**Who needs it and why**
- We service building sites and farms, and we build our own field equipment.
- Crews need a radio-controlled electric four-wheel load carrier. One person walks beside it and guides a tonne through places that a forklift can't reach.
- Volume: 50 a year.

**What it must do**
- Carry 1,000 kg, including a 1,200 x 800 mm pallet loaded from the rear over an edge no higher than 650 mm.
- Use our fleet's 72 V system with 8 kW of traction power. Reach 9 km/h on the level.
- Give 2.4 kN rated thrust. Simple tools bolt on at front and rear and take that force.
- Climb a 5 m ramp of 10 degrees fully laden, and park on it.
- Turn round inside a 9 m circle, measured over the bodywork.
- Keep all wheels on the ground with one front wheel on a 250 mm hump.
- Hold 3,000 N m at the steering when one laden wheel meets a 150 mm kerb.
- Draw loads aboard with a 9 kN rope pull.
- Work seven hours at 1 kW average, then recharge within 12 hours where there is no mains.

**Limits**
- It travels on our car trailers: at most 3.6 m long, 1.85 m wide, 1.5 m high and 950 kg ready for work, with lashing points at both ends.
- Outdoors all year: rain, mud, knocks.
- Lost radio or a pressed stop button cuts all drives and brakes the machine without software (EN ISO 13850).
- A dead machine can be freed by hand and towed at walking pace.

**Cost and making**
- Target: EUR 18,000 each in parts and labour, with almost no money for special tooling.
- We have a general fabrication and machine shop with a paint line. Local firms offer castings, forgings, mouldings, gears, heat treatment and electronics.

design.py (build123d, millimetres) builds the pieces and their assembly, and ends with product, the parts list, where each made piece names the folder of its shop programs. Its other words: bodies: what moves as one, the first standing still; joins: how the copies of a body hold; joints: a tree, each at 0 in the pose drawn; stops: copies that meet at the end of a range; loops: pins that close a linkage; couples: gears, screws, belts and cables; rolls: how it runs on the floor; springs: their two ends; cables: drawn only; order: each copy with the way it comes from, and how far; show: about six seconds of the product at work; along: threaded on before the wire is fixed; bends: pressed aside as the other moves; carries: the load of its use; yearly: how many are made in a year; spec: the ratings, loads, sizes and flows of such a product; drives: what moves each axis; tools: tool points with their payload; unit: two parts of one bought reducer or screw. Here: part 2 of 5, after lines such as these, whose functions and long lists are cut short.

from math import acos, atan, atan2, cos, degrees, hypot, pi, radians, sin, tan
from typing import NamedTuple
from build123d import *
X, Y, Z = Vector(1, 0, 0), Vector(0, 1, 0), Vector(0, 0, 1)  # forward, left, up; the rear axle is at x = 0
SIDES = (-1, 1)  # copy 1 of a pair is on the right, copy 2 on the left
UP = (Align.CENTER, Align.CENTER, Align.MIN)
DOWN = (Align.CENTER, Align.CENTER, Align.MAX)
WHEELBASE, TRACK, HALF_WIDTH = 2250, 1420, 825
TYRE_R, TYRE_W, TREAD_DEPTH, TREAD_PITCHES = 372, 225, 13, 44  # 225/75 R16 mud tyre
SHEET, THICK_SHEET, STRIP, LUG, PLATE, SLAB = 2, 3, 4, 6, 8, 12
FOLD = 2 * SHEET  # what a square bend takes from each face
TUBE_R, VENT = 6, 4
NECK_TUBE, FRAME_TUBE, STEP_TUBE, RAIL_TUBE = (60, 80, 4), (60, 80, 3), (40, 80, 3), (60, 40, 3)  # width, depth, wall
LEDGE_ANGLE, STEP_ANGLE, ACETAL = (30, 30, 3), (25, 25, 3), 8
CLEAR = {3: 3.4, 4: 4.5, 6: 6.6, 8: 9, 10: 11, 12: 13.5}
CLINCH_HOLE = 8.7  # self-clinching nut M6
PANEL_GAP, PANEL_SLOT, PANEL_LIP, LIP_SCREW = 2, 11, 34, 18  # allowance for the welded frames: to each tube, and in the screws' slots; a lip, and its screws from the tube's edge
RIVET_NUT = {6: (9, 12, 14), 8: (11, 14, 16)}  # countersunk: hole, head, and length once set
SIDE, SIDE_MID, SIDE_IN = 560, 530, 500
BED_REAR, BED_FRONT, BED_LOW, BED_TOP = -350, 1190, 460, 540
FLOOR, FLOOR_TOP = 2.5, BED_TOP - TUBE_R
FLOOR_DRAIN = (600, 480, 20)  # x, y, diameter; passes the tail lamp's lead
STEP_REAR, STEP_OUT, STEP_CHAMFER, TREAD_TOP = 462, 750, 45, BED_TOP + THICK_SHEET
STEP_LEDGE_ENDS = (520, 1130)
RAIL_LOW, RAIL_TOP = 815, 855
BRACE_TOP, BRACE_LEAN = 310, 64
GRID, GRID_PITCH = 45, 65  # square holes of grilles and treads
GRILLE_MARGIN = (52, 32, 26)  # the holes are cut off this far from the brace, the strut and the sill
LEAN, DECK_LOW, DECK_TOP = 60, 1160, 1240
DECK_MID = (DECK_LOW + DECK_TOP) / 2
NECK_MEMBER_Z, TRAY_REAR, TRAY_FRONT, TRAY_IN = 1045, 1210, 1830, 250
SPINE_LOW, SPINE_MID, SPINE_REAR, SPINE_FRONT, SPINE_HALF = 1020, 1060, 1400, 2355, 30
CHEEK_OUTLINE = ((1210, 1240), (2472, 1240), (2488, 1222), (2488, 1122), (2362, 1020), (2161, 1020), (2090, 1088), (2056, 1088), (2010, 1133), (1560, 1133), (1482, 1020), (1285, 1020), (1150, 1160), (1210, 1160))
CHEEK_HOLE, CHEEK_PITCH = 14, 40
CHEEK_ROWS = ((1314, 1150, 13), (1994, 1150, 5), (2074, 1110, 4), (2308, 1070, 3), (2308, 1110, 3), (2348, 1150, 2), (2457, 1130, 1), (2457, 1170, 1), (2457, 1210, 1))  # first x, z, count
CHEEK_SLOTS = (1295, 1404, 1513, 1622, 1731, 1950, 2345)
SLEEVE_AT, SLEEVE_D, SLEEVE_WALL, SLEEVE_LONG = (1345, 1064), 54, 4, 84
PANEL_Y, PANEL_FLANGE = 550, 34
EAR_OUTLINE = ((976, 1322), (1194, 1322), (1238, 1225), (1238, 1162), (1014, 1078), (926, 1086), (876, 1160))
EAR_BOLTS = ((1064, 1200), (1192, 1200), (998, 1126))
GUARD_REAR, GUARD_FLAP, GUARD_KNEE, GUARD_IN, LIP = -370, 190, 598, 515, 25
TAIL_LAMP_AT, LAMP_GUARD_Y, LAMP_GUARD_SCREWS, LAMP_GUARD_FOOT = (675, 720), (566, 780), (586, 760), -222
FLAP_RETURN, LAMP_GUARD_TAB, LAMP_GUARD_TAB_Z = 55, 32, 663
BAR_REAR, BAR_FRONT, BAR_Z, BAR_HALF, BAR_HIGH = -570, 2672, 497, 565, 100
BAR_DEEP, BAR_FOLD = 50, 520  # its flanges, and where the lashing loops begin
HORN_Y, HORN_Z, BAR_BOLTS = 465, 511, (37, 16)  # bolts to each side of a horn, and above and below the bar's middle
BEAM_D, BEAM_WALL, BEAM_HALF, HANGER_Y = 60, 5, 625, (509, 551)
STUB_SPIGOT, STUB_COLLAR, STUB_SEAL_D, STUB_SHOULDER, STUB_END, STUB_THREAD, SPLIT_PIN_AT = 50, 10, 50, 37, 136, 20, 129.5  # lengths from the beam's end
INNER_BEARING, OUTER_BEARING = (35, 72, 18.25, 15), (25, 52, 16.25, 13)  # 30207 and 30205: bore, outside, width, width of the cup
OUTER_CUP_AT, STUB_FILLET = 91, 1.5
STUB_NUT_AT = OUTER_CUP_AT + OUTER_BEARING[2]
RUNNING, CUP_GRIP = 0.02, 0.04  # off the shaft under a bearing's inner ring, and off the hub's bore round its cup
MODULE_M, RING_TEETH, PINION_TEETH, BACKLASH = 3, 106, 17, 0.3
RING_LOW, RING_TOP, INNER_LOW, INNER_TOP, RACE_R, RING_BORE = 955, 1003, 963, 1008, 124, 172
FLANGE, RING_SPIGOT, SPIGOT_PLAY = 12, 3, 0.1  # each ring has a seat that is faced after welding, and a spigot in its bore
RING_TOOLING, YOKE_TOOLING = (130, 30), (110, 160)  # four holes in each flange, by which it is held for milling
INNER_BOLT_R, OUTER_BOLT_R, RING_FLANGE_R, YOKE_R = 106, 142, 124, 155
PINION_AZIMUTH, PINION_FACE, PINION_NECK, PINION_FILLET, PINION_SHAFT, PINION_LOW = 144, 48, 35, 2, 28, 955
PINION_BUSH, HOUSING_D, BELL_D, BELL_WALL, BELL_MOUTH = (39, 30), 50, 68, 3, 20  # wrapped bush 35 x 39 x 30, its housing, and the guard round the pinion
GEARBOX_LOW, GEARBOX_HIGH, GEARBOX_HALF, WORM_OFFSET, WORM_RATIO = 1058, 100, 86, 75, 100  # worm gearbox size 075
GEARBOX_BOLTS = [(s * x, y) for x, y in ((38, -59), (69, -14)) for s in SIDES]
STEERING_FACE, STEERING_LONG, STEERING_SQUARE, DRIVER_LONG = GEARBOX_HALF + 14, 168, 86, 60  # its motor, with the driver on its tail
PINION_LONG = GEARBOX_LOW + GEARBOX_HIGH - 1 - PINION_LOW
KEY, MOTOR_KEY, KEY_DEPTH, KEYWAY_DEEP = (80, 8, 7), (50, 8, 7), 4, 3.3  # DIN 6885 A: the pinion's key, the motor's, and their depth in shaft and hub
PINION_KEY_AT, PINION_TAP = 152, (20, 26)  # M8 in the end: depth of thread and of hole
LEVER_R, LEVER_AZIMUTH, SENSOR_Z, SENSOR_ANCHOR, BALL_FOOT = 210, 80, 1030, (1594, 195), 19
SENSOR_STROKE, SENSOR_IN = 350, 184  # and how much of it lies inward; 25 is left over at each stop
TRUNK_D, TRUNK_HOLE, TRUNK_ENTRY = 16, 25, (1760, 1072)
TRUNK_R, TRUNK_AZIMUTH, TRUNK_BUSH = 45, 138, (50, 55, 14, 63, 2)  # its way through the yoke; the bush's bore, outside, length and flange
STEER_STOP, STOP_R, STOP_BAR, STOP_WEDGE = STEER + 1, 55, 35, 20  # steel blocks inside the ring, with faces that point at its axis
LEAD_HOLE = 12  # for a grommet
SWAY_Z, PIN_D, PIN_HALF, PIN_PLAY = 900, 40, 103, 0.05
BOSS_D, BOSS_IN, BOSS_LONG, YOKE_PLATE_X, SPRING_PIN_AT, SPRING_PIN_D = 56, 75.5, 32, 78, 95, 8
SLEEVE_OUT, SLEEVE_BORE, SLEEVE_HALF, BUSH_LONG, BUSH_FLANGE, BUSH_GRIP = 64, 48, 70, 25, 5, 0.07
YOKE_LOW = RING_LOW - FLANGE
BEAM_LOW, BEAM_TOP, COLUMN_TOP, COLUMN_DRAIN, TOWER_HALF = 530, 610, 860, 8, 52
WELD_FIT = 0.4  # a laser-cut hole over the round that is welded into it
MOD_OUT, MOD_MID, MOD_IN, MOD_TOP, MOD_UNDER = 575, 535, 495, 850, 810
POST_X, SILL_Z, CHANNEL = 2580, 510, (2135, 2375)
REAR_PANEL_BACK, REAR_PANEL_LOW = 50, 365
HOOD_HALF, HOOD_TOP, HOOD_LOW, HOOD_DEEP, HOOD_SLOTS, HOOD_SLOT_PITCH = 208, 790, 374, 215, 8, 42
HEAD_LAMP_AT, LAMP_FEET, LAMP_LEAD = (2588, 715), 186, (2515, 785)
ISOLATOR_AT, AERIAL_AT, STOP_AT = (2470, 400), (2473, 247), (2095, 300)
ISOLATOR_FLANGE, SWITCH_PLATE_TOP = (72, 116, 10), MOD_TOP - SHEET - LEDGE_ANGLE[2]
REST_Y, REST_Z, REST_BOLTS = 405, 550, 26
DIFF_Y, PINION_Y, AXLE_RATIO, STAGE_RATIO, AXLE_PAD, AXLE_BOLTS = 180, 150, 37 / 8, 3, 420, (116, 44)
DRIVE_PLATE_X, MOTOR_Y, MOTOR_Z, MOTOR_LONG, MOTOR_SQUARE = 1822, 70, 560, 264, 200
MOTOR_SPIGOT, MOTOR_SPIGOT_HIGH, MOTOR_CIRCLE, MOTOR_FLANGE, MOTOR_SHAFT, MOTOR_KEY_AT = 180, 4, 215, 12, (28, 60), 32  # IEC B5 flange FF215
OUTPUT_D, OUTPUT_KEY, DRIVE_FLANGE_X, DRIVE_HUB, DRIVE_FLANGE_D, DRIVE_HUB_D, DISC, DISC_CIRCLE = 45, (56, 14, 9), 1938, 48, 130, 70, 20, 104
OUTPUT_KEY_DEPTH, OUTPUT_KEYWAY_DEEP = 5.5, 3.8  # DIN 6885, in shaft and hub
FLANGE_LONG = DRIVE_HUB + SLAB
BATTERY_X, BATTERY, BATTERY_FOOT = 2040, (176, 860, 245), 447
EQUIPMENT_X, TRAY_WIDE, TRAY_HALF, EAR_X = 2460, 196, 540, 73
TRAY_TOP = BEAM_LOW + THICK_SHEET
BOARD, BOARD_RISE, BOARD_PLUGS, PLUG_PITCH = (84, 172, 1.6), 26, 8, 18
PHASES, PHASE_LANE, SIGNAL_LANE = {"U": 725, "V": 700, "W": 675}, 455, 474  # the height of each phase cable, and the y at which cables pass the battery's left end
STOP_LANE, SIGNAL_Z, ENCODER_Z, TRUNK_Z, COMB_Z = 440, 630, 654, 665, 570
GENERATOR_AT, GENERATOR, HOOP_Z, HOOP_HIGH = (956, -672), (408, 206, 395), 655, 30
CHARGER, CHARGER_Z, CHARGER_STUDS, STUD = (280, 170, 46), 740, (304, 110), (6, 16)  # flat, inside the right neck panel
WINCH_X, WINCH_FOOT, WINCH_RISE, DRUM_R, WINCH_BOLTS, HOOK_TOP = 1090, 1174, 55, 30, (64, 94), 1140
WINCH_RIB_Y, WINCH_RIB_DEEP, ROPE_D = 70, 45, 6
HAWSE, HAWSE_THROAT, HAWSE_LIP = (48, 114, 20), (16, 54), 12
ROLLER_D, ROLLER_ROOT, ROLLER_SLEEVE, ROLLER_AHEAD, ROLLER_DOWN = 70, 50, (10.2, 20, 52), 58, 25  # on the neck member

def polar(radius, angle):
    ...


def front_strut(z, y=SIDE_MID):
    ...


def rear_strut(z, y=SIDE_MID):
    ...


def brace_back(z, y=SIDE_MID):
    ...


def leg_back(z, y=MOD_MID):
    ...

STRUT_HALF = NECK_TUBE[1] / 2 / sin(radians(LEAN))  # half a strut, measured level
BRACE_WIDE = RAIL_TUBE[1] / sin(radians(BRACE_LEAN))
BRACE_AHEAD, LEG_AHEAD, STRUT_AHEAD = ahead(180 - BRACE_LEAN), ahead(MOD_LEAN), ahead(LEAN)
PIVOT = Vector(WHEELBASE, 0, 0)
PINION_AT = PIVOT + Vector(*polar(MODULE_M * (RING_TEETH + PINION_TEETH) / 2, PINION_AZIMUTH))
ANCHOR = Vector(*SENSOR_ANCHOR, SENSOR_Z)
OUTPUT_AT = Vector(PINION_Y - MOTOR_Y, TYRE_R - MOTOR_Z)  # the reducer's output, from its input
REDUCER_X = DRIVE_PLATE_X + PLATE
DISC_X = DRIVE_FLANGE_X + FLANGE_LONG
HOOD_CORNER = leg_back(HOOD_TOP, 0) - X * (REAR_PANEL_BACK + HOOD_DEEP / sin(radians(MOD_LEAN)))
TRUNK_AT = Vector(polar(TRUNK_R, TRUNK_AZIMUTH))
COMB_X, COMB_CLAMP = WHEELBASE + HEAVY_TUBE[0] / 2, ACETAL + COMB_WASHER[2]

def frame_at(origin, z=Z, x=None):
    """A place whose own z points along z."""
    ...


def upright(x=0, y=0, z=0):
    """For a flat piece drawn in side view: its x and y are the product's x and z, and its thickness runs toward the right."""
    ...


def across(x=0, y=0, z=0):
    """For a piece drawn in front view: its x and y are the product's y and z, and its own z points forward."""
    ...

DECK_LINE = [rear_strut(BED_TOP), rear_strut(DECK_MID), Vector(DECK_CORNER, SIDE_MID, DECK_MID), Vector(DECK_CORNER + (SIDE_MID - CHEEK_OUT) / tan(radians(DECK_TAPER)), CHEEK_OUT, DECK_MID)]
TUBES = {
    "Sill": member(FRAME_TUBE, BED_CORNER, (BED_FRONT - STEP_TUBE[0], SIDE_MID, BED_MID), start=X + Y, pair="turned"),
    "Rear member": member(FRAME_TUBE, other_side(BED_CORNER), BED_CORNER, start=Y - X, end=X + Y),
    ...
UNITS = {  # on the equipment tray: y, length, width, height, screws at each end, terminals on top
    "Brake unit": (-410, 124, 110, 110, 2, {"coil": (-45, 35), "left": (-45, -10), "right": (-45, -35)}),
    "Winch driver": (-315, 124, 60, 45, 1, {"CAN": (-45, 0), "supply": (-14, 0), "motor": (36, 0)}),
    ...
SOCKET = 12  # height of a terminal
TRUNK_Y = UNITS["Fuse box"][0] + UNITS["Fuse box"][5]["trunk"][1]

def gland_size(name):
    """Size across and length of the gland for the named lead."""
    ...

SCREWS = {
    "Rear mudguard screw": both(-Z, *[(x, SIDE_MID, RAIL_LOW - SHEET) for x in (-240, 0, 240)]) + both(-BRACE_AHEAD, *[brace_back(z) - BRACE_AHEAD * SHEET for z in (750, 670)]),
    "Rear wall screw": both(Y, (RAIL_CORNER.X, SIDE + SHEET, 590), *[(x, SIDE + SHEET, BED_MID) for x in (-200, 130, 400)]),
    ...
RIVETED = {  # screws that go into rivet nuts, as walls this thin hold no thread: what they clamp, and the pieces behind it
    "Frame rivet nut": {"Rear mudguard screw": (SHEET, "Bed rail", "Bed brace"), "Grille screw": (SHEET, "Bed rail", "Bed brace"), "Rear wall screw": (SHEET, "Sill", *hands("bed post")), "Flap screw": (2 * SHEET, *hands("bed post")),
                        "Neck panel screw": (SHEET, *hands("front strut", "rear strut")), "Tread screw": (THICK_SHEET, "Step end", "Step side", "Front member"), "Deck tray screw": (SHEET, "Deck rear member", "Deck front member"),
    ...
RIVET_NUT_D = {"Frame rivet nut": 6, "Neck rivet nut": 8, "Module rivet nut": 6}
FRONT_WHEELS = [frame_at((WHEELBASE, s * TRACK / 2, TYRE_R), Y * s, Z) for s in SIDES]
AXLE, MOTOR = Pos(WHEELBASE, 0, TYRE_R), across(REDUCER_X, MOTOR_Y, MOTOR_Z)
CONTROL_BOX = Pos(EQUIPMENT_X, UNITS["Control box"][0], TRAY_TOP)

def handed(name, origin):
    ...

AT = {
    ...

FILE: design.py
    "Panel strip": [frame_at(leg_back(600, s * (MOD_IN - THICK_SHEET)), Y * s, LEG_AHEAD) for s in SIDES],
    "Switch plate": [Pos(*ISOLATOR_AT, SWITCH_PLATE_TOP - LUG)],
    "Battery tray": [Pos(BATTERY_X, 0, BEAM_LOW)],
    "Equipment tray": [Pos(EQUIPMENT_X, 0, BEAM_LOW)],
    # drive line
    **{name: [AXLE] for name in ("Axle housing", "Crown wheel", "Right half-shaft", "Left half-shaft")},
    "Axle pinion": [across(DISC_X + DISC, PINION_Y, TYRE_R)],
    "Front hub": FRONT_WHEELS,
    "Freewheel cap": FRONT_WHEELS,
    "Reducer": [MOTOR],
    "Reducer washer": [across(point.X, point.Y, point.Z) for point, _ in SCREWS["Reducer screw"]],
    "Reducer input": [MOTOR],
    "Countershaft": [MOTOR * Pos(OUTPUT_AT / 2)],
    "Reducer output": [MOTOR * Pos(OUTPUT_AT)],
    "Output key": [frame_at((DRIVE_FLANGE_X + (FLANGE_LONG - 1) / 2, PINION_Y + OUTPUT_D / 2 - OUTPUT_KEY_DEPTH, TYRE_R), Y, X)],
    "Drive flange": [across(DRIVE_FLANGE_X, PINION_Y, TYRE_R)],
    **{name: [across(DISC_X, PINION_Y, TYRE_R)] for name in ("Flange washer", "Coupling disc")},
    "Motor": [MOTOR],
    "Motor rotor": [MOTOR],
    "Motor fan": [MOTOR],
    "Motor key": [frame_at((REDUCER_X + MOTOR_KEY_AT, MOTOR_Y + MOTOR_SHAFT[0] / 2 - KEY_DEPTH, MOTOR_Z), Y, X)],
    **{name: [frame_at((REDUCER_X - MOTOR_LONG, MOTOR_Y, MOTOR_Z), -X, Y)] for name in ("Brake body", "Brake rotor")},
    # electrics
    "Battery": [Pos(BATTERY_X, 0, TRAY_TOP)],
    **{name: [Pos(EQUIPMENT_X, unit[0], TRAY_TOP)] for name, unit in UNITS.items()},
    "Control box lid": [CONTROL_BOX * Pos(0, 0, UNITS["Control box"][3])],
    "Controller board": [CONTROL_BOX * Pos(0, 0, BOARD_RISE)],
    "Cable comb": [across(COMB_X, PHASE_LANE, COMB_Z)],
    "Trunk guide": [across(COMB_X, TRUNK_Y, COMB_Z)],
    **{name: [across(COMB_X + rise, point.Y, point.Z) for point, _ in SCREWS["Comb screw"]] for name, rise in (("Comb sleeve", 0), ("Comb washer", ACETAL))},
    "Isolator": [Pos(*ISOLATOR_AT, SWITCH_PLATE_TOP)],
    "Receiver": [Pos(*AERIAL_AT, SWITCH_PLATE_TOP - LUG)],
    "Aerial": [Pos(*AERIAL_AT, SWITCH_PLATE_TOP)],
    **{name: [Pos(*STOP_AT, MOD_TOP)] for name in ("Stop button", "Stop button head", "Stop button contacts")},
    **{name: [Pos(HEAD_LAMP_AT[0], s * HEAD_LAMP_AT[1], MOD_UNDER) for s in SIDES] for name in ("Head lamp", "Head lamp lens")},
    # module panels
    **handed("front mudguard", (WHEELBASE, MOD_OUT, MOD_UNDER)),
    **handed("front wall", (WHEELBASE, MOD_OUT + SHEET, MOD_UNDER)),
    "Top cover": [Pos(CHANNEL[0], 0, MOD_TOP)],
    "Front cover": [Pos(CHANNEL[1], 0, MOD_TOP)],
    "Cover rest": [across(POST_X + 20, s * REST_Y, REST_Z) for s in SIDES],
    "Rear panel": [frame_at(leg_back(MOD_TOP, 0) - X * REAR_PANEL_BACK, -LEG_AHEAD, -Y)],
    "Hood": [frame_at(HOOD_CORNER, -LEG_AHEAD, -Y)],
    "Hood side": [upright(HOOD_CORNER.X, y, HOOD_TOP) for y in (-HOOD_HALF, HOOD_HALF + SHEET)],
}


def carrier(point, names):
    """Of the copies of these pieces, the one whose own x axis passes nearest to the point: its name and index."""
    seen = {(name, k): (place.inverse() * Pos(point)).position for name in names for k, place in enumerate(AT[name])}
    return min(seen, key=lambda copy: (round(hypot(seen[copy].Y, seen[copy].Z)), seen[copy].length))


CARRIERS = {name: [carrier(point, behind) for screws, (_, *behind) in kinds.items() for point, _ in SCREWS[screws]] for name, kinds in RIVETED.items()}


# ---------------------------------------------------------------- features that many pieces share
def seats_on(part, name, places, depth):
    """Of these places of screws, those that fall on any copy of the piece being built, just above its face."""
    box, found = part.part.bounding_box(), {}
    for plane in [Plane(copy.inverse() * place) for copy in AT[name] for place in places]:
        if any(part.part.is_inside(p) for k in range(1, 2 * int(depth), 3) if (p := plane.origin - plane.z_dir * k / 2) and all(lo - 1 < v < hi + 1 for lo, v, hi in zip(box.min, p, box.max))):
            found[tuple(round(v, 1) for v in plane.origin)] = plane.offset(1)
    return list(found.values())


def pierce(part, name, screws, diameter, depth=14):
    """Holes in the piece being built, under the named screws, nuts or grommets."""
    with Locations(*seats_on(part, name, [place for kind in screws for place in AT[kind]], depth)):
        Cylinder(diameter / 2, depth + 1, align=DOWN, mode=Mode.SUBTRACT)


def slot(part, name, screws, turn=0, depth=4):
    """Slots in a panel for its M6 screws: along the tube that holds each rivet nut, or turned from it by this angle."""
    holders = {kind: behind for kinds in RIVETED.values() for kind, (_, *behind) in kinds.items()}
    places = [frame_at(point, way, AT[tube][k].x_axis.direction) for kind in screws for point, way in SCREWS[kind] for tube, k in [carrier(point, holders[kind])]]
    with BuildSketch(*seats_on(part, name, places, depth)) as slots:
        SlotOverall(PANEL_SLOT, CLEAR[6], rotation=turn)
    extrude(slots.sketch.faces(), -depth - 1, mode=Mode.SUBTRACT)


def glands(places):
    """A cable gland at the place of each named lead."""
    for name, place in places.items():
        size, long = gland_size(name)
        with Locations(place):
            Cylinder(size / 2, long, align=UP)


def nut_seats(name):
    """Place and thread of each rivet nut on any copy of the piece. Where two copies differ, the spare holes drain it."""
    found = [(Plane(AT[name][k].inverse() * place), RIVET_NUT_D[nut]) for nut in RIVETED for place, (own, k) in zip(AT[nut], CARRIERS[nut]) if own == name]
    return list({tuple(round(v, 1) for v in plane.origin): (plane, d) for plane, d in found}.values())


def nut_holes(name, wall):
    for plane, d in nut_seats(name):
        hole, head, _ = RIVET_NUT[d]
        with Locations(plane):
            CounterSinkHole(hole / 2, head / 2, wall + 1, 90)


def sawn(name, vent=True):
    """A member of the frames: hollow section, sawn to its mitres, with holes for its rivet nuts and a vent for welding."""
    (width, depth, wall), length, start, end, _ = TUBES[name]
    with BuildPart() as tube:
        with BuildSketch(Plane.YZ.offset(-depth * 2)):
            RectangleRounded(width, depth, TUBE_R)
            RectangleRounded(width - 2 * wall, depth - 2 * wall, TUBE_R - wall, mode=Mode.SUBTRACT)
        extrude(amount=length + depth * 4)
        for x, (across_cut, up_cut), keep in ((0, start, Keep.TOP), (length, end, Keep.BOTTOM)):
            split(bisect_by=Plane((x, 0, 0), z_dir=(1, -tan(radians(across_cut)), -tan(radians(up_cut)))), keep=keep)
        nut_holes(name, wall)
        if vent:
            with Locations((length / 2 - 11 * (length > 200), 0, -depth / 2)):
                Cylinder(VENT / 2, 2 * wall + 2, mode=Mode.SUBTRACT)
    return tube.part


def angle_bar(section, ends):
    wide, high, wall = section
    with BuildSketch(Plane.YZ) as outline:
        Polygon((0, 0), (wide, 0), (wide, wall), (wall, wall), (wall, high), (0, high), align=None)
    extrude(outline.sketch, (ends[1] - ends[0]) / 2, both=True)


def flange(base, a, b, angle, tip, gaps=(0, 0), thick=SHEET, radius=None):
    """Folds a flange from the edge a-b of the face on the plane base, whose metal lies under the plane and to the right of a-b. A positive angle folds down.
    tip is its height from the sharp corner, or its corners (along the edge, away from it); gaps shorten the bend at both ends. Gives the flange's own plane."""
    radius, turn = radius or thick, radians(angle)
    a, b, up = base.from_local_coords(tuple(a)), base.from_local_coords(tuple(b)), base.z_dir
    along, length = (b - a).normalized(), (b - a).length
    out, setback = up.cross(along), (radius + thick * (angle > 0)) * tan(abs(turn) / 2)
    with BuildSketch(Plane(a, along, up)) as bend_room:
        Rectangle(length, setback, align=(Align.MIN, Align.MAX))
    extrude(bend_room.sketch, -thick, dir=up, mode=Mode.SUBTRACT)
    with BuildSketch(Plane(a - out * setback + along * gaps[0], along, out)) as section:
        Rectangle(length - sum(gaps), thick, align=(Align.MIN, Align.MIN))
    revolve(section.sketch.faces(), Axis(a - out * setback + up * (-radius - thick if angle > 0 else radius), along * (-1 if angle > 0 else 1)), abs(angle))
    plane = Plane(a, along, up * cos(turn) + out * sin(turn))
    corners = tip if isinstance(tip, (list, tuple)) else [(gaps[0], tip), (length - gaps[1], tip)]
    with BuildSketch(plane) as leg:
        Polygon((length - gaps[1], setback), *corners[::-1], (gaps[0], setback), align=None)
    extrude(leg.sketch, -thick, dir=plane.z_dir)
    return plane


def other_hand(piece):
    with BuildPart() as mirrored:
        mirror(piece, about=Plane.XZ)
    return mirrored.part


def turned(*profile):
    """A round piece about z from the corners (radius, z) of its section."""
    with BuildSketch(Plane.XZ) as section:
        Polygon(*profile, align=None)
    revolve(section.sketch.faces(), Axis.Z)


def gear_outline(teeth, thin):
    """Involute teeth of module MODULE_M and 20 degrees, each thinned by thin at the pitch circle; the first points along x."""
    pitch = MODULE_M * teeth / 2
    base, root, tip = pitch * cos(radians(20)), pitch - 1.25 * MODULE_M, pitch + MODULE_M
    involute = lambda r: tan(acos(base / r)) - acos(base / r)
    half = lambda r: degrees((pi * MODULE_M / 2 - thin) / 2 / pitch + involute(pitch) - involute(max(r, base)))
    low = max(root, base)
    radii = [low + (tip - low) * k / 5 for k in range(6)]
    with BuildSketch() as outline:
        with BuildLine():
            for k in range(teeth):
                middle, following = 360 * k / teeth, 360 * (k + 1) / teeth
                for s in SIDES:
                    if root < base:
                        Line(polar(root, middle + s * half(root)), polar(base, middle + s * half(root)))
                        Spline(*[polar(r, middle + s * half(r)) for r in radii])
                    else:
                        ThreePointArc(*[polar(r, middle + s * half(r)) for r in (root, pitch, tip)])
                Line(polar(tip, middle - half(tip)), polar(tip, middle + half(tip)))
                Line(polar(root, middle + half(root)), polar(root, following - half(root)))
        make_face()
    return outline.sketch


# ---------------------------------------------------------------- rear frame: S355 tube and plate, MIG welded
def make_sill():
    return sawn("Sill", vent=False)


def make_rear_member():
    return sawn("Rear member")


def make_joist():
    return sawn("Joist")


def make_front_member():
    return sawn("Front member")


def make_step_end():
    return sawn("Step end", vent=False)


def make_step_side():
    return sawn("Step side", vent=False)


def make_step_corner():
    return sawn("Step corner", vent=False)


def make_right_bed_post():
    return sawn("Right bed post", vent=False)


def make_left_bed_post():
    return sawn("Left bed post", vent=False)


def make_bed_rail():
    return sawn("Bed rail", vent=False)


def make_bed_brace():
    return sawn("Bed brace", vent=False)


def make_right_front_strut():
    return sawn("Right front strut", vent=False)


def make_left_front_strut():
    return sawn("Left front strut", vent=False)


def make_right_rear_strut():
    return sawn("Right rear strut", vent=False)


def make_left_rear_strut():
    return sawn("Left rear strut", vent=False)


def make_neck_member():
    return sawn("Neck member")


def make_left_deck_rail():
    return sawn("Left deck rail")


def make_right_deck_rail():
    return sawn("Right deck rail")


def make_deck_brace():
    return sawn("Deck brace", vent=False)


def make_deck_rear_member():
    return sawn("Deck rear member", vent=False)


def make_deck_front_member():
    return sawn("Deck front member", vent=False)


def make_spine():
    """The trunk cable enters at its left side and leaves downward on the steering axis."""
    with BuildPart() as spine:
        add(sawn("Spine", vent=False))
        pierce(spine, "Spine", ["Trunk grommet"], TRUNK_HOLE)
    return spine.part


def make_rear_horn():
    return sawn("Rear horn")


def make_bed_floor():
    with BuildPart() as floor:
        with BuildSketch():
            rear, front = BED_REAR + FRAME_TUBE[0], BED_FRONT - STEP_TUBE[0]
            with Locations(((rear + front) / 2, 0)):
                RectangleRounded(front - rear, 2 * SIDE_IN, 12)
            with Locations(*[(FLOOR_DRAIN[0], s * FLOOR_DRAIN[1]) for s in SIDES]):
                Circle(FLOOR_DRAIN[2] / 2, mode=Mode.SUBTRACT)
        extrude(amount=FLOOR)
    return floor.part


def make_step_ledge():  # carries the tread's inner edge
    with BuildPart() as ledge:
        angle_bar(STEP_ANGLE, STEP_LEDGE_ENDS)
    return ledge.part


def make_axle_beam():
    with BuildPart() as beam:
        with BuildSketch():
            Circle(BEAM_D / 2)
            Circle(BEAM_D / 2 - BEAM_WALL, mode=Mode.SUBTRACT)
        extrude(amount=BEAM_HALF, both=True)
        with Locations(frame_at((0, BEAM_D / 2, 0), Y)):
            Cylinder(VENT / 2, 3 * BEAM_WALL, mode=Mode.SUBTRACT)
    return beam.part


def make_hanger():
    with BuildPart() as hanger:
        with BuildSketch() as outline:
            Polygon((-110, BED_LOW - TYRE_R), (-34, -46), (34, -46), (110, BED_LOW - TYRE_R), align=None)
            fillet(outline.vertices().group_by(Axis.Y)[0], 30)
            Circle((BEAM_D + WELD_FIT) / 2, mode=Mode.SUBTRACT)
        extrude(amount=LUG)
    return hanger.part


def stub_profile():
    """(radius, z) from the spigot in the beam to the threaded end: seal land, seats for 30207 and 30205, thread M20 x 1.5 with its relief."""
    spigot, inner, outer, thread = BEAM_D / 2 - BEAM_WALL - 0.2, (INNER_BEARING[0] - RUNNING) / 2, (OUTER_BEARING[0] - RUNNING) / 2, STUB_THREAD / 2
    return [(spigot - 1, -STUB_SPIGOT), (spigot, 1 - STUB_SPIGOT), (spigot, 0), (BEAM_D / 2, 0), (BEAM_D / 2, STUB_COLLAR), (STUB_SEAL_D / 2, STUB_COLLAR + 5), (STUB_SEAL_D / 2, STUB_SHOULDER - 2), (STUB_SEAL_D / 2 - 1, STUB_SHOULDER),
            (inner, STUB_SHOULDER), (inner, STUB_SHOULDER + 20), (outer, OUTER_CUP_AT - 3), (outer, STUB_NUT_AT - 2), (outer - 1, STUB_NUT_AT - 1), (thread - 1.2, STUB_NUT_AT - 1), (thread - 1.2, STUB_NUT_AT + 2), (thread, STUB_NUT_AT + 2),
            (thread, STUB_END - 1.2), (thread - 1.2, STUB_END)]


def make_stub_axle():
    with BuildPart() as stub:
        turned((0, -STUB_SPIGOT), *stub_profile(), (0, STUB_END))
        fillet(stub.edges().filter_by(GeomType.CIRCLE).filter_by_position(Axis.Z, STUB_SHOULDER, STUB_SHOULDER).sort_by(SortBy.RADIUS)[0], STUB_FILLET)
        with Locations(frame_at((0, 0, SPLIT_PIN_AT), X)):
            Cylinder(2, STUB_THREAD + 2, mode=Mode.SUBTRACT)
    return stub.part


def make_horn_plate():
    with BuildPart() as plate:
        with BuildSketch():
            RectangleRounded(2 * BAR_BOLTS[0] + 26, BAR_HIGH - 5 * STRIP, 6)
            with GridLocations(2 * BAR_BOLTS[0], 2 * BAR_BOLTS[1], 2, 2):
                Circle(4, mode=Mode.SUBTRACT)
        extrude(amount=PLATE)
    return plate.part


def make_bar():
    """The bar at each end: a channel that is open toward the machine, with a lashing loop at both tips and holes for implements."""
    with BuildPart() as bar:
        with BuildSketch() as outline:
            Rectangle(2 * BAR_HALF, BAR_HIGH)
            chamfer(outline.vertices(), 24)
            fillet(outline.vertices(), 6)
            for s in SIDES:
                Polygon(*[(s * (BAR_HALF - x), z) for x, z in ((38, 35), (38, -35), (30, -35), (15, -20), (15, 20), (30, 35))][::s], align=None, mode=Mode.SUBTRACT)
                with Locations((s * HORN_Y, 0)), GridLocations(2 * BAR_BOLTS[0], 2 * BAR_BOLTS[1], 2, 2):
                    Circle(CLEAR[8] / 2, mode=Mode.SUBTRACT)
                with Locations(*[(s * y, t * z) for y, z in ((294, 30), (227, 30), (118, 16), (71, 16)) for t in SIDES], (s * 24, 0)):
                    Circle(CLEAR[8] / 2, mode=Mode.SUBTRACT)
        extrude(amount=STRIP)
        for s in SIDES:
            flange(Plane.XY.offset(STRIP), (-s * BAR_FOLD, s * BAR_HIGH / 2), (s * BAR_FOLD, s * BAR_HIGH / 2), 90, BAR_DEEP, (STRIP, STRIP), STRIP)
    return bar.part


def make_cheek():
    with BuildPart() as cheek:
        with BuildSketch():
            with Locations((-WHEELBASE, -SPINE_LOW)):
                Polygon(*CHEEK_OUTLINE[::-1], align=None)
                with Locations(*[(x + k * CHEEK_PITCH, z) for x, z, count in CHEEK_ROWS for k in range(count)]):
                    Circle(CHEEK_HOLE / 2, mode=Mode.SUBTRACT)
                with Locations(*[(x, DECK_MID) for x in CHEEK_SLOTS]):
                    SlotOverall(60, 28, mode=Mode.SUBTRACT)
                with Locations(SLEEVE_AT):
                    Circle((SLEEVE_D + WELD_FIT) / 2, mode=Mode.SUBTRACT)
        extrude(amount=LUG)
    return cheek.part


def make_cheek_sleeve():
    with BuildPart() as sleeve:
        with BuildSketch():
            Circle(SLEEVE_D / 2)
            Circle(SLEEVE_D / 2 - SLEEVE_WALL, mode=Mode.SUBTRACT)
        extrude(amount=SLEEVE_LONG / 2, both=True)
    return sleeve.part


def make_cheek_web():
    """Stands on the spine between the cheeks, and passes the nose's twist on to the deck."""
    with BuildPart() as web:
        with BuildSketch():
            Rectangle(2 * SPINE_HALF, DECK_TOP - TUBE_R - SPINE_LOW - NECK_TUBE[1], align=(Align.CENTER, Align.MIN))
        extrude(amount=PLATE)
    return web.part


def make_ring_flange():
    with BuildPart() as plate:
        with BuildSketch():
            Circle(RING_FLANGE_R)
            SlotCenterPoint((PINION_AT - PIVOT) / 2, PINION_AT - PIVOT, BELL_D)  # the arm that carries the pinion's housing
            with Locations(PINION_AT - PIVOT):
                Circle((HOUSING_D + WELD_FIT) / 2, mode=Mode.SUBTRACT)
        extrude(amount=FLANGE)
        Cylinder((RING_BORE - SPIGOT_PLAY) / 2, RING_SPIGOT, align=DOWN)
        Hole(20)
        with GridLocations(*RING_TOOLING, 2, 2):
            Hole(CLEAR[6] / 2)
        pierce(plate, "Ring flange", ["Inner ring screw"], CLEAR[10])
    return plate.part


def make_steering_stop():
    """One hangs from the ring flange, and two stand on the yoke."""
    inner, outer = [((STOP_R + s * STOP_BAR / 2) * tan(radians(STOP_WEDGE)), s * STOP_BAR / 2) for s in SIDES]
    with BuildPart() as block:
        with BuildSketch():
            Polygon(inner, outer, (-outer[0], outer[1]), (-inner[0], inner[1]), align=None)
        extrude(amount=STOP_BAR / 2, both=True)
    return block.part


def make_gearbox_bracket():
    root = SPINE_HALF - PINION_AT.Y
    with BuildPart() as bracket:
        with BuildSketch() as outline:
            Polygon((-170, root), (16, root), (16, root + LUG), (48, root + LUG), (48, -42), (80, -27), (80, 5), (35, 44), (-65, 44), (-170, root + 22), align=None)
            fillet(outline.vertices().group_by(Axis.Y)[-1], 12)
            Circle((HOUSING_D + WELD_FIT) / 2, mode=Mode.SUBTRACT)
            with Locations(*GEARBOX_BOLTS):
                Circle(4, mode=Mode.SUBTRACT)
        extrude(amount=SLAB)
    return bracket.part


BELL_DEEP, HOUSING_LONG = INNER_TOP - BELL_WALL - PINION_LOW, GEARBOX_LOW - 1 - PINION_LOW


def make_pinion_housing():
    """Holds the bush just above the pinion's teeth. Its bell is open only below and toward the ring, and keeps fingers out of the mesh."""
    bore, bell, shoulder = PINION_BUSH[0] / 2, BELL_D / 2, BELL_DEEP + BELL_WALL
    with BuildPart() as housing:
        turned((bell - BELL_WALL, 0), (bell, 0), (bell, shoulder), (HOUSING_D / 2, shoulder), (HOUSING_D / 2, HOUSING_LONG - 1), (HOUSING_D / 2 - 1, HOUSING_LONG), (bore, HOUSING_LONG), (bore, BELL_DEEP + 1),
               (bore + 1, BELL_DEEP), (bell - BELL_WALL, BELL_DEEP))
        with Locations((BELL_MOUTH, 0, 0)):
            Box(bell, BELL_D, BELL_DEEP - 1, align=(Align.MIN, Align.CENTER, Align.MIN), mode=Mode.SUBTRACT)
    return housing.part


def make_sensor_bracket():
    root = SPINE_HALF - ANCHOR.Y
    with BuildPart() as bracket:
        with BuildSketch() as outline:
            Polygon((-58, root), (80, root), (80, -55), (14, 20), (-14, 20), (-80, -14), (-80, -55), (-58, -80), align=None)
            fillet(outline.vertices().group_by(Axis.Y)[-1], 12)
            Circle(4, mode=Mode.SUBTRACT)
        extrude(amount=PLATE)
        pierce(bracket, "Sensor bracket", ["Junction screw"], 6)
    return bracket.part


def make_winch_plate():
    front, rear, half = TRAY_REAR - FRAME_TUBE[0] - WINCH_X, -62, WINCH_RIB_Y + 12
    with BuildPart() as plate:
        with BuildSketch() as outline:
            Polygon((front, -110), (front, 110), (rear, half), (rear, -half), align=None)
            fillet(outline.vertices().group_by(Axis.X)[0], 12)
            with Locations((-DRUM_R, 0)):
                RectangleRounded(HAWSE_THROAT[0] + 14, HAWSE_THROAT[1] + 16, 8, mode=Mode.SUBTRACT)  # wider than the throat of the hawse under it, so that the rope stays off its edges
            with GridLocations(*WINCH_BOLTS, 2, 2):
                Circle(CLEAR[8] / 2, mode=Mode.SUBTRACT)
        extrude(amount=LUG)
    return plate.part


def make_winch_rib():
    """Under the winch plate, and round the lower corner of the deck's rear member."""
    top, reach = WINCH_FOOT - LUG - DECK_LOW, WINCH_X - 45 - TRAY_REAR + FRAME_TUBE[0]
    with BuildPart() as rib:
        with BuildSketch():
            Polygon((reach, top), (reach, -10), (-30, -WINCH_RIB_DEEP), (15, -WINCH_RIB_DEEP), (FRAME_TUBE[0] - TUBE_R, -12), (FRAME_TUBE[0] - TUBE_R, 0), (0, 0), (0, top), align=None)
        extrude(amount=PLATE)
    return rib.part


def make_roller_lug():
    root, half = STEP_TUBE[0] / 2 - ROLLER_AHEAD, STEP_TUBE[1] / 2 - TUBE_R
    with BuildPart() as lug:
        with BuildSketch() as outline:
            Polygon((root, ROLLER_DOWN - half), (18, -22), (18, 14), (root, ROLLER_DOWN + half), align=None)
            fillet(outline.vertices().group_by(Axis.X)[-1], 15)
            Circle(5.25, mode=Mode.SUBTRACT)
        extrude(amount=LUG)
    return lug.part


# ---------------------------------------------------------------- panels of the rear frame: laser-cut, folded, powder coated
def make_ear_plate():
    with BuildPart() as ear:
        with BuildSketch() as outline:
            with Locations((-DECK_LINE[1].X, -DECK_MID)):
                Polygon(*EAR_OUTLINE[::-1], align=None)
            fillet(outline.vertices(), 32)
            with Locations((-DECK_LINE[1].X, -DECK_MID)):
                with Locations((1020, 1275)):
                    Circle(26, mode=Mode.SUBTRACT)
                with Locations((1120, 1273)):
                    SlotOverall(116, 54, mode=Mode.SUBTRACT)
                with Locations((956, 1188)):
                    SlotOverall(124, 52, rotation=LEAN, mode=Mode.SUBTRACT)
                with Locations(*EAR_BOLTS):
                    Circle(CLEAR[8] / 2, mode=Mode.SUBTRACT)
        extrude(amount=STRIP)
    return ear.part


def mitred(height, angle):
    """How far the end of a lip is cut back at this height, to meet the next lip across a bend of this angle."""
    return height * tan(radians(angle / 2)) + 0.5


def slanted_wing(top, a, b, angle, knee, foot, lip_first):
    """The slanted end of a mudguard, folded from the edge a-b: a lip runs down its outer edge to the knee and on along the taper. foot: its other corners, from the outer edge inward."""
    width = hypot(b[0] - a[0], b[1] - a[1])
    at = (lambda u, v: (u, v)) if lip_first else (lambda u, v: (width - u, v))
    corners = [at(0, knee), *[at(*p) for p in foot]]
    slant = flange(top, a, b, angle, corners if lip_first else corners[::-1], (FOLD, 0) if lip_first else (0, FOLD))
    taper, turn = hypot(foot[0][0], foot[0][1] - knee), degrees(atan2(foot[0][0], foot[0][1] - knee))
    inset, root = mitred(LIP, angle), mitred(FOLD + 1, angle)
    if lip_first:
        flange(slant, at(0, 0), at(0, knee), 90, [(inset, LIP), (knee - root, LIP)], (root, root))
        flange(slant, at(0, knee), at(*foot[0]), 90, [(root, LIP), (taper - LIP, LIP)], (root, LIP * turn / 90))
    else:
        flange(slant, at(0, knee), at(0, 0), 90, [(root, LIP), (knee - inset, LIP)], (root, root))
        flange(slant, at(*foot[0]), at(0, knee), 90, [(LIP, LIP), (taper - root, LIP)], (LIP * turn / 90, root))


def make_left_rear_mudguard():
    out, inner, wall, long = HALF_WIDTH - SIDE, GUARD_IN - SIDE, 2 * SHEET, BRACE_TOP - GUARD_REAR
    down = lambda z: (RAIL_LOW - z) / sin(radians(BRACE_LEAN))
    with BuildPart() as guard:
        with BuildSketch():
            Polygon((GUARD_REAR, wall), (BED_REAR + 46, wall), (BED_REAR + 46, inner), (BRACE_TOP, inner), (BRACE_TOP, out), (GUARD_REAR, out), align=None)
        extrude(amount=-SHEET)
        flange(Plane.XY, (GUARD_REAR, out), (BRACE_TOP, out), 90, [(mitred(LIP, 90), LIP), (long - mitred(LIP, BRACE_LEAN), LIP)], (FOLD + 1, mitred(FOLD + 1, BRACE_LEAN)))
        flap = flange(Plane.XY, (GUARD_REAR, SHEET), (GUARD_REAR, out), 90, GUARD_FLAP, (FOLD, FOLD))
        flange(flap, (out - SHEET, GUARD_FLAP), (out - SHEET, 0), 90, [(0, LIP), (GUARD_FLAP - mitred(LIP, 90), LIP)], (0, FOLD + 1))
        flange(flap, (0, 0), (0, GUARD_FLAP), 90, [(mitred(FLAP_RETURN, 90), FLAP_RETURN), (GUARD_FLAP, FLAP_RETURN)], (FOLD + 1, 0))  # screwed to the bed's post
        with BuildSketch(flap):
            with Locations((TAIL_LAMP_AT[0] + 62 - SIDE - SHEET, RAIL_LOW - TAIL_LAMP_AT[1])):
                RectangleRounded(50, 76, 6)
        extrude(amount=-SHEET, mode=Mode.SUBTRACT)
        slanted_wing(Plane.XY, (BRACE_TOP, out), (BRACE_TOP, inner), BRACE_LEAN, down(GUARD_KNEE), [(125, down(515)), (out - wall, down(515)), (out - wall, down(550)), (out - inner, down(550))], True)
        slot(guard, "Left rear mudguard", ["Rear mudguard screw", "Flap screw"])
        pierce(guard, "Left rear mudguard", ["Tail lamp screw", "Guard tab screw"], CLEAR[6], 4)
        pierce(guard, "Left rear mudguard", ["Lamp guard screw"], CLINCH_HOLE, 6)
    return guard.part


def make_right_rear_mudguard():
    return other_hand(make_left_rear_mudguard())


def make_rear_wall():
    """The wheel well's inner wall, which is the side of the bed."""
    top, low = -2 * SHEET, BED_LOW + 15 - RAIL_LOW
    front = lambda z: brace_back(RAIL_LOW + z).X - 2 * SHEET
    with BuildPart() as wall:
        with BuildSketch() as outline:
            Polygon((GUARD_REAR + FOLD, top), (GUARD_REAR + FOLD, -GUARD_FLAP), (BED_REAR, -GUARD_FLAP - 16), (BED_REAR, low), (STEP_REAR - 2, low), (STEP_REAR - 2, low + 20), (front(low + 40), low + 40), (front(top), top), align=None)
            fillet(outline.vertices(), 5)
        extrude(amount=SHEET)
        slot(wall, "Rear wall", ["Rear wall screw", "Flap screw"])
    return wall.part

def make_left_lamp_guard():
    """Arches over the mudguard's rear edge and shields the tail lamp."""
    wide, foot = LAMP_GUARD_Y[1] - LAMP_GUARD_Y[0], LAMP_GUARD_FOOT - GUARD_REAR
    edge = lambda length: ((0, length), (wide, length))
    with BuildPart() as guard:
        base = Plane.XY.offset(SHEET)
        with BuildSketch(base):
            Polygon((foot, 0), (foot, wide), (foot - 28, wide), (foot - 28, 0), align=None)
        extrude(amount=-SHEET)
        ramp = flange(base, (foot - 28, 0), (foot - 28, wide), -45, 50)
        roof = flange(ramp, *edge(50), 45, 118)
        corner = flange(roof, *edge(118), 45, 46)
        back = flange(corner, *edge(46), 45, 175)
        with BuildSketch(corner):
            with Locations((wide / 2, 23)), GridLocations(22, 0, 9, 1):
                RectangleRounded(12, 28, 2)
        extrude(amount=-SHEET, mode=Mode.SUBTRACT)
        with BuildSketch(back):
            with Locations((TAIL_LAMP_AT[0] - LAMP_GUARD_Y[0], 100)):
                RectangleRounded(170, 84, 10)
        extrude(amount=-SHEET, mode=Mode.SUBTRACT)
        reach = 28 + (50 + 46) * cos(radians(45)) + 118 - foot
        flange(flange(back, *edge(175), 90, reach), *edge(reach), 90, LAMP_GUARD_TAB)  # back to the mudguard's flap
        pierce(guard, "Left lamp guard", ["Lamp guard screw"], CLEAR[6], 4)
        pierce(guard, "Left lamp guard", ["Guard tab screw"], CLINCH_HOLE, 6)
    return guard.part


def make_right_lamp_guard():
    return other_hand(make_left_lamp_guard())


LEFT_FACE = Plane((0, 0, 0), -X, Y)  # the outer face of a panel on the left side; its own x runs rearward


def on_left(name, x, z):
    """The point (x, z) of the product on the outer face of the named left panel."""
    origin = AT[name][0].position
    return origin.X - x, z - origin.Z


def make_left_grille():
    at = lambda x, z: on_left("Left grille", x, z)
    brace, strut = (lambda z, clear=0: at(brace_back(z).X + BRACE_WIDE + clear, z)), (lambda z, clear=PANEL_GAP: at(rear_strut(z).X - STRUT_HALF - clear, z))
    rear, front, low = GRILLE_MARGIN
    with BuildPart() as grille:
        with BuildSketch(LEFT_FACE):
            Polygon(brace(RAIL_LOW), strut(RAIL_LOW), strut(BED_TOP + 2), brace(BED_TOP + 2), align=None)
        extrude(amount=-SHEET, dir=Y)
        with BuildSketch(LEFT_FACE) as holes:
            with Locations(*[at(473 + GRID_PITCH * k, 772 - GRID_PITCH * row) for row, columns in enumerate((range(-1, 4), range(4), (1, 2), (1, 2))) for k in columns]):
                Rectangle(GRID, GRID)
            Polygon(brace(RAIL_LOW, rear), brace(BED_TOP + low, rear), strut(BED_TOP + low, front), strut(RAIL_LOW, front), align=None, mode=Mode.INTERSECT)
            fillet(holes.vertices(), 2)
        extrude(amount=-SHEET, dir=Y, mode=Mode.SUBTRACT)
        flange(LEFT_FACE, strut(RAIL_LOW), brace(RAIL_LOW), 90, PANEL_FLANGE, (12, 60))
        flange(LEFT_FACE, brace(RAIL_LOW), brace(BED_TOP + 2), 90, PANEL_FLANGE, (60, 12))
        slot(grille, "Left grille", ["Grille screw"])
    return grille.part


def make_right_grille():
    return other_hand(make_left_grille())


def make_left_neck_panel():
    """A pan that goes in from the bed, clear of both struts; its lips lie on their inner faces."""
    at = lambda x, z: on_left("Left neck panel", x, z)
    clear = STRUT_HALF + PANEL_GAP / sin(radians(LEAN))
    rear, front = (lambda z: at(rear_strut(z).X + clear, z)), (lambda z: at(front_strut(z).X - clear, z))
    low, top, deep = BED_TOP + PANEL_GAP, DECK_LOW - PANEL_GAP, PANEL_Y - SIDE_IN
    long, short = (top - low) / sin(radians(LEAN)), 220  # the rear lip ends under the neck member
    with BuildPart() as panel:
        with BuildSketch(LEFT_FACE):
            Polygon(rear(low), rear(top), front(top), front(low), align=None)
        extrude(amount=-SHEET, dir=Y)
        for a, b, gaps in ((rear(top), rear(low), (short, 12)), (front(low), front(top), (30, 12))):
            wall = flange(LEFT_FACE, a, b, 90, deep, (12, 12))
            flange(wall, (12, deep), (long - 12, deep), -90, PANEL_LIP, (gaps[0] - 12, gaps[1] - 12))
        slot(panel, "Left neck panel", ["Neck panel screw"], 90)
    return panel.part


def make_right_neck_panel():
    with BuildPart() as panel:
        add(other_hand(make_left_neck_panel()))
        pierce(panel, "Right neck panel", ["Neck grommet"], LEAD_HOLE, 4)
        pierce(panel, "Right neck panel", ["Charger nut"], STUD[0], 6)
    return panel.part


def make_tread():
    long, out = BED_FRONT - STEP_REAR - 8, STEP_OUT - SIDE - 8
    with BuildPart() as tread:
        with BuildSketch():
            Polygon((8, 4), (long, 4), (long, out - 40), (long - 40, out), (8, out), align=None)
            with Locations((78 + 4.5 * GRID_PITCH, 82)), GridLocations(GRID_PITCH, GRID_PITCH, 10, 2):
                RectangleRounded(GRID, GRID, 3, mode=Mode.SUBTRACT)
        extrude(amount=THICK_SHEET)
        slot(tread, "Tread", ["Tread screw"])
    return tread.part


UNDERSIDE = Plane((0, 0, 0), X, -Z)  # the floor of a tray, seen from below


def make_deck_tray():
    """Hangs between the deck's members, by a lip on each."""
    long, wide, high = TRAY_FRONT - TRAY_REAR - 2 * PANEL_GAP, SIDE_IN - TRAY_IN - 2 * PANEL_GAP, DECK_TOP - DECK_LOW
    corners = [(-long / 2, wide / 2), (long / 2, wide / 2), (long / 2, -wide / 2), (-long / 2, -wide / 2)]
    with BuildPart() as tray:
        with BuildSketch(UNDERSIDE):
            Rectangle(long, wide)
            with GridLocations(GRID_PITCH, 54, 9, 4):
                RectangleRounded(GRID + 5, 40, 3, mode=Mode.SUBTRACT)
        extrude(amount=-SHEET)
        walls = [flange(UNDERSIDE, a, b, 90, high, (FOLD + 1, FOLD + 1)) for a, b in zip(corners, corners[1:] + corners[:1])]
        for wall in walls[1::2]:
            flange(wall, (FOLD + 1, high), (wide - FOLD - 1, high), -90, PANEL_LIP)
        slot(tray, "Deck tray", ["Deck tray screw"], 90)
    return tray.part


HOOP_REACH = GENERATOR[1] / 2 + 2 + STRIP - GENERATOR_AT[1] - SIDE
HOOP_FACE = Plane((0, -HOOP_REACH, 0), X, -Y)


def make_hoop():
    half, leg_long = GENERATOR[0] / 2 + 2 + STRIP, HOOP_REACH - STRIP
    with BuildPart() as hoop:
        with BuildSketch(HOOP_FACE):
            Rectangle(2 * half, HOOP_HIGH)
        extrude(amount=-STRIP)
        for s, tab in ((1, 62), (-1, 46)):
            leg = flange(HOOP_FACE, (s * half, s * HOOP_HIGH / 2), (s * half, -s * HOOP_HIGH / 2), 90, leg_long, thick=STRIP, radius=20)
            flange(leg, (0, leg_long), (HOOP_HIGH, leg_long), -90, tab, thick=STRIP, radius=5)
        pierce(hoop, "Hoop", ["Hoop bolt"], CLEAR[8], 6)
    return hoop.part


# ---------------------------------------------------------------- steering
def make_inner_ring():
    """Four-point slewing ring: the inner ring with its balls, tapped M10."""
    with BuildPart() as ring:
        turned((RING_BORE / 2, INNER_LOW - RING_LOW), (RACE_R - 1, INNER_LOW - RING_LOW), (RACE_R - 1, INNER_TOP - RING_LOW), (RING_BORE / 2, INNER_TOP - RING_LOW))
        chamfer(ring.edges().filter_by(GeomType.CIRCLE), 1)
        with Locations((0, 0, 28)):
            Torus(RACE_R, 8)  # the row of balls
        pierce(ring, "Inner ring", ["Inner ring screw"], 10, 36)
    return ring.part


def make_toothed_ring():
    with BuildPart() as ring:
        extrude(gear_outline(RING_TEETH, BACKLASH), RING_TOP - RING_LOW)
        Hole(RACE_R + 1)
        Cone(RACE_R + 2, RACE_R + 1, 1, align=UP, mode=Mode.SUBTRACT)
        with Locations((0, 0, 28)):
            Torus(RACE_R, 8.05, mode=Mode.SUBTRACT)
        with PolarLocations(OUTER_BOLT_R, 12, 15):
            Hole(5)
    return ring.part


def make_steering_pinion():
    neck, shoulder = (PINION_NECK - PIN_PLAY) / 2, GEARBOX_LOW - PINION_LOW
    with BuildPart() as pinion:
        with BuildSketch() as teeth:
            add(gear_outline(PINION_TEETH, BACKLASH))
            fillet([v for v in teeth.vertices() if hypot(v.X, v.Y) < MODULE_M * (PINION_TEETH / 2 - 1.2)], 0.5 * MODULE_M)
        extrude(amount=PINION_FACE)
        turned((0, PINION_FACE), (neck, PINION_FACE), (neck, shoulder - 1), (neck - 1, shoulder), ((PINION_SHAFT - RUNNING) / 2, shoulder), ((PINION_SHAFT - RUNNING) / 2, PINION_LONG - 1), (PINION_SHAFT / 2 - 1, PINION_LONG), (0, PINION_LONG))
        fillet([e for e in pinion.edges().filter_by(GeomType.CIRCLE).filter_by_position(Axis.Z, PINION_FACE, PINION_FACE) if abs(e.radius - neck) < 0.01], PINION_FILLET)
        with BuildSketch(Plane((PINION_SHAFT / 2 - KEY_DEPTH, 0, PINION_KEY_AT), Z, X)):
            SlotOverall(*KEY[:2])
        extrude(amount=KEY[2], mode=Mode.SUBTRACT)
        with Locations((0, 0, PINION_LONG)):
            Hole(4, PINION_TAP[0])
            Hole(3.4, PINION_TAP[1])
    return pinion.part


def make_pinion_bush():
    with BuildPart() as bush:
        add(washer(PINION_NECK, PINION_BUSH[0] + BUSH_GRIP, PINION_BUSH[1]))
        chamfer(bush.edges().filter_by(GeomType.CIRCLE), 0.4)
    return bush.part


def parallel_key(length, width, height):
    with BuildPart() as key:
        with BuildSketch():
            SlotOverall(length, width)
        extrude(amount=height)
    return key.part


def make_steering_gearbox():
    worm, wheel = Plane((0, WORM_OFFSET, GEARBOX_HIGH / 2), Y, X), WORM_OFFSET - 14
    with BuildPart() as case:
        with BuildSketch():
            with Locations((0, WORM_OFFSET - 30)):
                RectangleRounded(2 * GEARBOX_HALF, 2 * WORM_OFFSET - 4, 22)
            Circle(wheel + 9)
            with Locations(*GEARBOX_BOLTS):
                Circle(9)
        extrude(amount=GEARBOX_HIGH - 8)
        Cylinder(30, GEARBOX_HIGH - 1, align=UP)
        with BuildSketch(worm.offset(-GEARBOX_HALF)):
            RectangleRounded(STEERING_SQUARE + 2, STEERING_SQUARE + 2, 10)
        extrude(amount=GEARBOX_HALF - STEERING_FACE)
        with Locations((0, 0, GEARBOX_HIGH / 2)):
            Cylinder(wheel + 2, 38, mode=Mode.SUBTRACT)
        Hole(22.55)
        with Locations(worm.offset(-STEERING_FACE)):
            Cylinder(14, STEERING_FACE + 72, align=UP, mode=Mode.SUBTRACT)
        with Locations(*GEARBOX_BOLTS):
            Hole(CLEAR[8] / 2)
    return case.part


def servo_case(long):
    with BuildSketch() as section:
        Rectangle(STEERING_SQUARE, STEERING_SQUARE)
        chamfer(section.vertices(), 12)
    extrude(section.sketch, long)


def make_steering_motor():
    with BuildPart() as motor:
        servo_case(STEERING_LONG)
        Cylinder(8.05, 150, align=UP, mode=Mode.SUBTRACT)
        with Locations((0, 0, 70)):
            Cylinder(24.5, 102, mode=Mode.SUBTRACT)
    return motor.part


DRIVER_PORTS = {name: Pos(*at, DRIVER_LONG) for name, at in {"supply": (-24, 16), "CAN": (2, 22), "sensor": (26, 16)}.items()}


def make_steering_driver():  # on the motor's tail, so that phases and Hall leads stay inside
    with BuildPart() as driver:
        servo_case(DRIVER_LONG)
        with Locations((0, 0, DRIVER_LONG / 2)), GridLocations(9, STEERING_SQUARE, 7, 2):
            Box(4, 10, DRIVER_LONG - 10, mode=Mode.SUBTRACT)
        glands(DRIVER_PORTS)
    return driver.part


def make_worm():  # with the motor's rotor
    face = -STEERING_FACE
    with BuildPart() as worm:
        turned((0, face - 149), (8, face - 149), (8, face - 120), (24, face - 120), (24, face - 20), (8, face - 20), (8, face + 1), (13.95, face + 1), (13.95, face + 17), (10, face + 17), (10, -36), (13.5, -36), (13.5, 36), (10, 36),
               (10, 56), (13.95, 56), (13.95, 71), (0, 71))
    return worm.part


def make_worm_wheel():  # with the slip clutch between rim and hub
    with BuildPart() as wheel:
        Cylinder(22.5, GEARBOX_HIGH, align=UP)
        with Locations((0, 0, GEARBOX_HIGH / 2)):
            Cylinder(WORM_OFFSET - 14, 36)
        Hole(PINION_SHAFT / 2)
        Box(PINION_SHAFT / 2 + KEYWAY_DEEP, KEY[1], GEARBOX_HIGH, align=(Align.MIN, Align.CENTER, Align.MIN), mode=Mode.SUBTRACT)
    return wheel.part


def washer(bore, outside, thick):
    with BuildPart() as disc:
        Cylinder(outside / 2, thick, align=UP)
        Hole(bore / 2)
    return disc.part


def make_pinion_washer():
    return washer(CLEAR[8], 40, STRIP)


def make_sensor_lever():
    tip = polar(LEVER_R, LEVER_AZIMUTH)
    with BuildPart() as lever:
        with BuildSketch() as outline:
            Polygon(polar(RACE_R - 4, 38), polar(YOKE_R + 2, 38), polar(YOKE_R + 2, 66), (tip[0] + 14, tip[1] + 14), (tip[0] - 14, tip[1] + 14), polar(RACE_R - 4, LEVER_AZIMUTH), align=None)
            Circle(RACE_R + 3, mode=Mode.SUBTRACT)
            fillet(outline.vertices(), 6)
            with Locations(tip):
                Circle(4, mode=Mode.SUBTRACT)
        extrude(amount=PLATE)
        pierce(lever, "Sensor lever", ["Lever screw"], CLEAR[10])
    return lever.part


def rod_eye(way):
    """The eye of a rod end at the origin, with its shank along x."""
    Cylinder(12, 9)
    with Locations(frame_at((way * 10.5, 0, 0), X * way)):
        Cone(4.4, 6.5, 8, align=UP)
        with Locations((0, 0, 8)):
            Cylinder(6.5, 16, align=UP)
    Sphere(8.05, mode=Mode.SUBTRACT)


def make_sensor_body():
    with BuildPart() as body:
        rod_eye(1)
        with Locations(across(30)):
            Cylinder(14, SENSOR_STROKE + 70, align=UP)
            with Locations((0, 0, 8)):
                Cylinder(6.05, SENSOR_STROKE + 62, align=UP, mode=Mode.SUBTRACT)
        with Locations(frame_at((60, 12, 0), Y)):
            Cylinder(6, SOCKET, align=UP)
    return body.part


def make_sensor_rod():
    with BuildPart() as rod:
        rod_eye(-1)
        with Locations(frame_at((-30, 0, 0), -X)):
            Cylinder(6, SENSOR_STROKE + 80, align=UP)
    return rod.part


def make_sensor_ball():
    """A rod end's ball with its stand-off collar."""
    with BuildPart() as ball:
        with Locations(Rot(0, 0, 90)):
            Sphere(8, -48, 48)
        turned((0, -BALL_FOOT), (8, -BALL_FOOT), (8, -10), (5.3, -7), (5.3, 6), (0, 6))
        Hole(4.1)
    return ball.part


# ---------------------------------------------------------------- yoke and sway joint
def make_yoke_flange():
    with BuildPart() as plate:
        Cylinder(YOKE_R, FLANGE, align=UP)
        Cylinder(RACE_R + 1 - SPIGOT_PLAY / 2, FLANGE + RING_SPIGOT, align=UP)
        with Locations(TRUNK_AT):
            Hole(TRUNK_BUSH[1] / 2)  # the trunk cable's way
        with PolarLocations(OUTER_BOLT_R, 12, 15):
            Hole(CLEAR[10] / 2)
        with GridLocations(*YOKE_TOOLING, 2, 2):
            Hole(CLEAR[6] / 2)
    return plate.part


def make_trunk_bush():  # keeps the trunk cable off the steel
    bore, outside, long, rim, thick = TRUNK_BUSH
    with BuildPart() as bush:
        turned((bore / 2, thick - long), (outside / 2 - 0.5, thick - long), ((outside + BUSH_GRIP) / 2, thick - long + 1.2), ((outside + BUSH_GRIP) / 2, 0), (rim / 2, 0), (rim / 2, thick), (bore / 2, thick))
        fillet(bush.edges().filter_by(GeomType.CIRCLE).sort_by(SortBy.RADIUS)[:2], 1)
    return bush.part


def make_yoke_plate():
    top = YOKE_LOW - SWAY_Z
    with BuildPart() as plate:
        with BuildSketch() as outline:
            Polygon((-82, top), (-82, 8), (-26, -46), (26, -46), (82, 8), (82, top), align=None)
            fillet(outline.vertices().filter_by_position(Axis.Y, -50, 10), 24)
            Circle((BOSS_D + WELD_FIT) / 2, mode=Mode.SUBTRACT)
        extrude(amount=PLATE)
    return plate.part


def make_front_boss():
    with BuildPart() as boss:
        Cylinder(BOSS_D / 2, BOSS_LONG, align=UP)
        Hole(PIN_D / 2)
        chamfer(boss.edges().filter_by(GeomType.CIRCLE), 1)
    return boss.part


def make_rear_boss():
    with BuildPart() as boss:
        add(make_front_boss())
        with Locations(frame_at((0, 0, SPRING_PIN_AT - BOSS_IN), X)):
            Cylinder(SPRING_PIN_D / 2, BOSS_D + 2, mode=Mode.SUBTRACT)
    return boss.part


NIPPLE_DEPTH, GREASE_WAY, GREASE_DEPTH, GREASE_OUTLET = 9, 7, 77, 30  # from the nipple to the room between the bushes
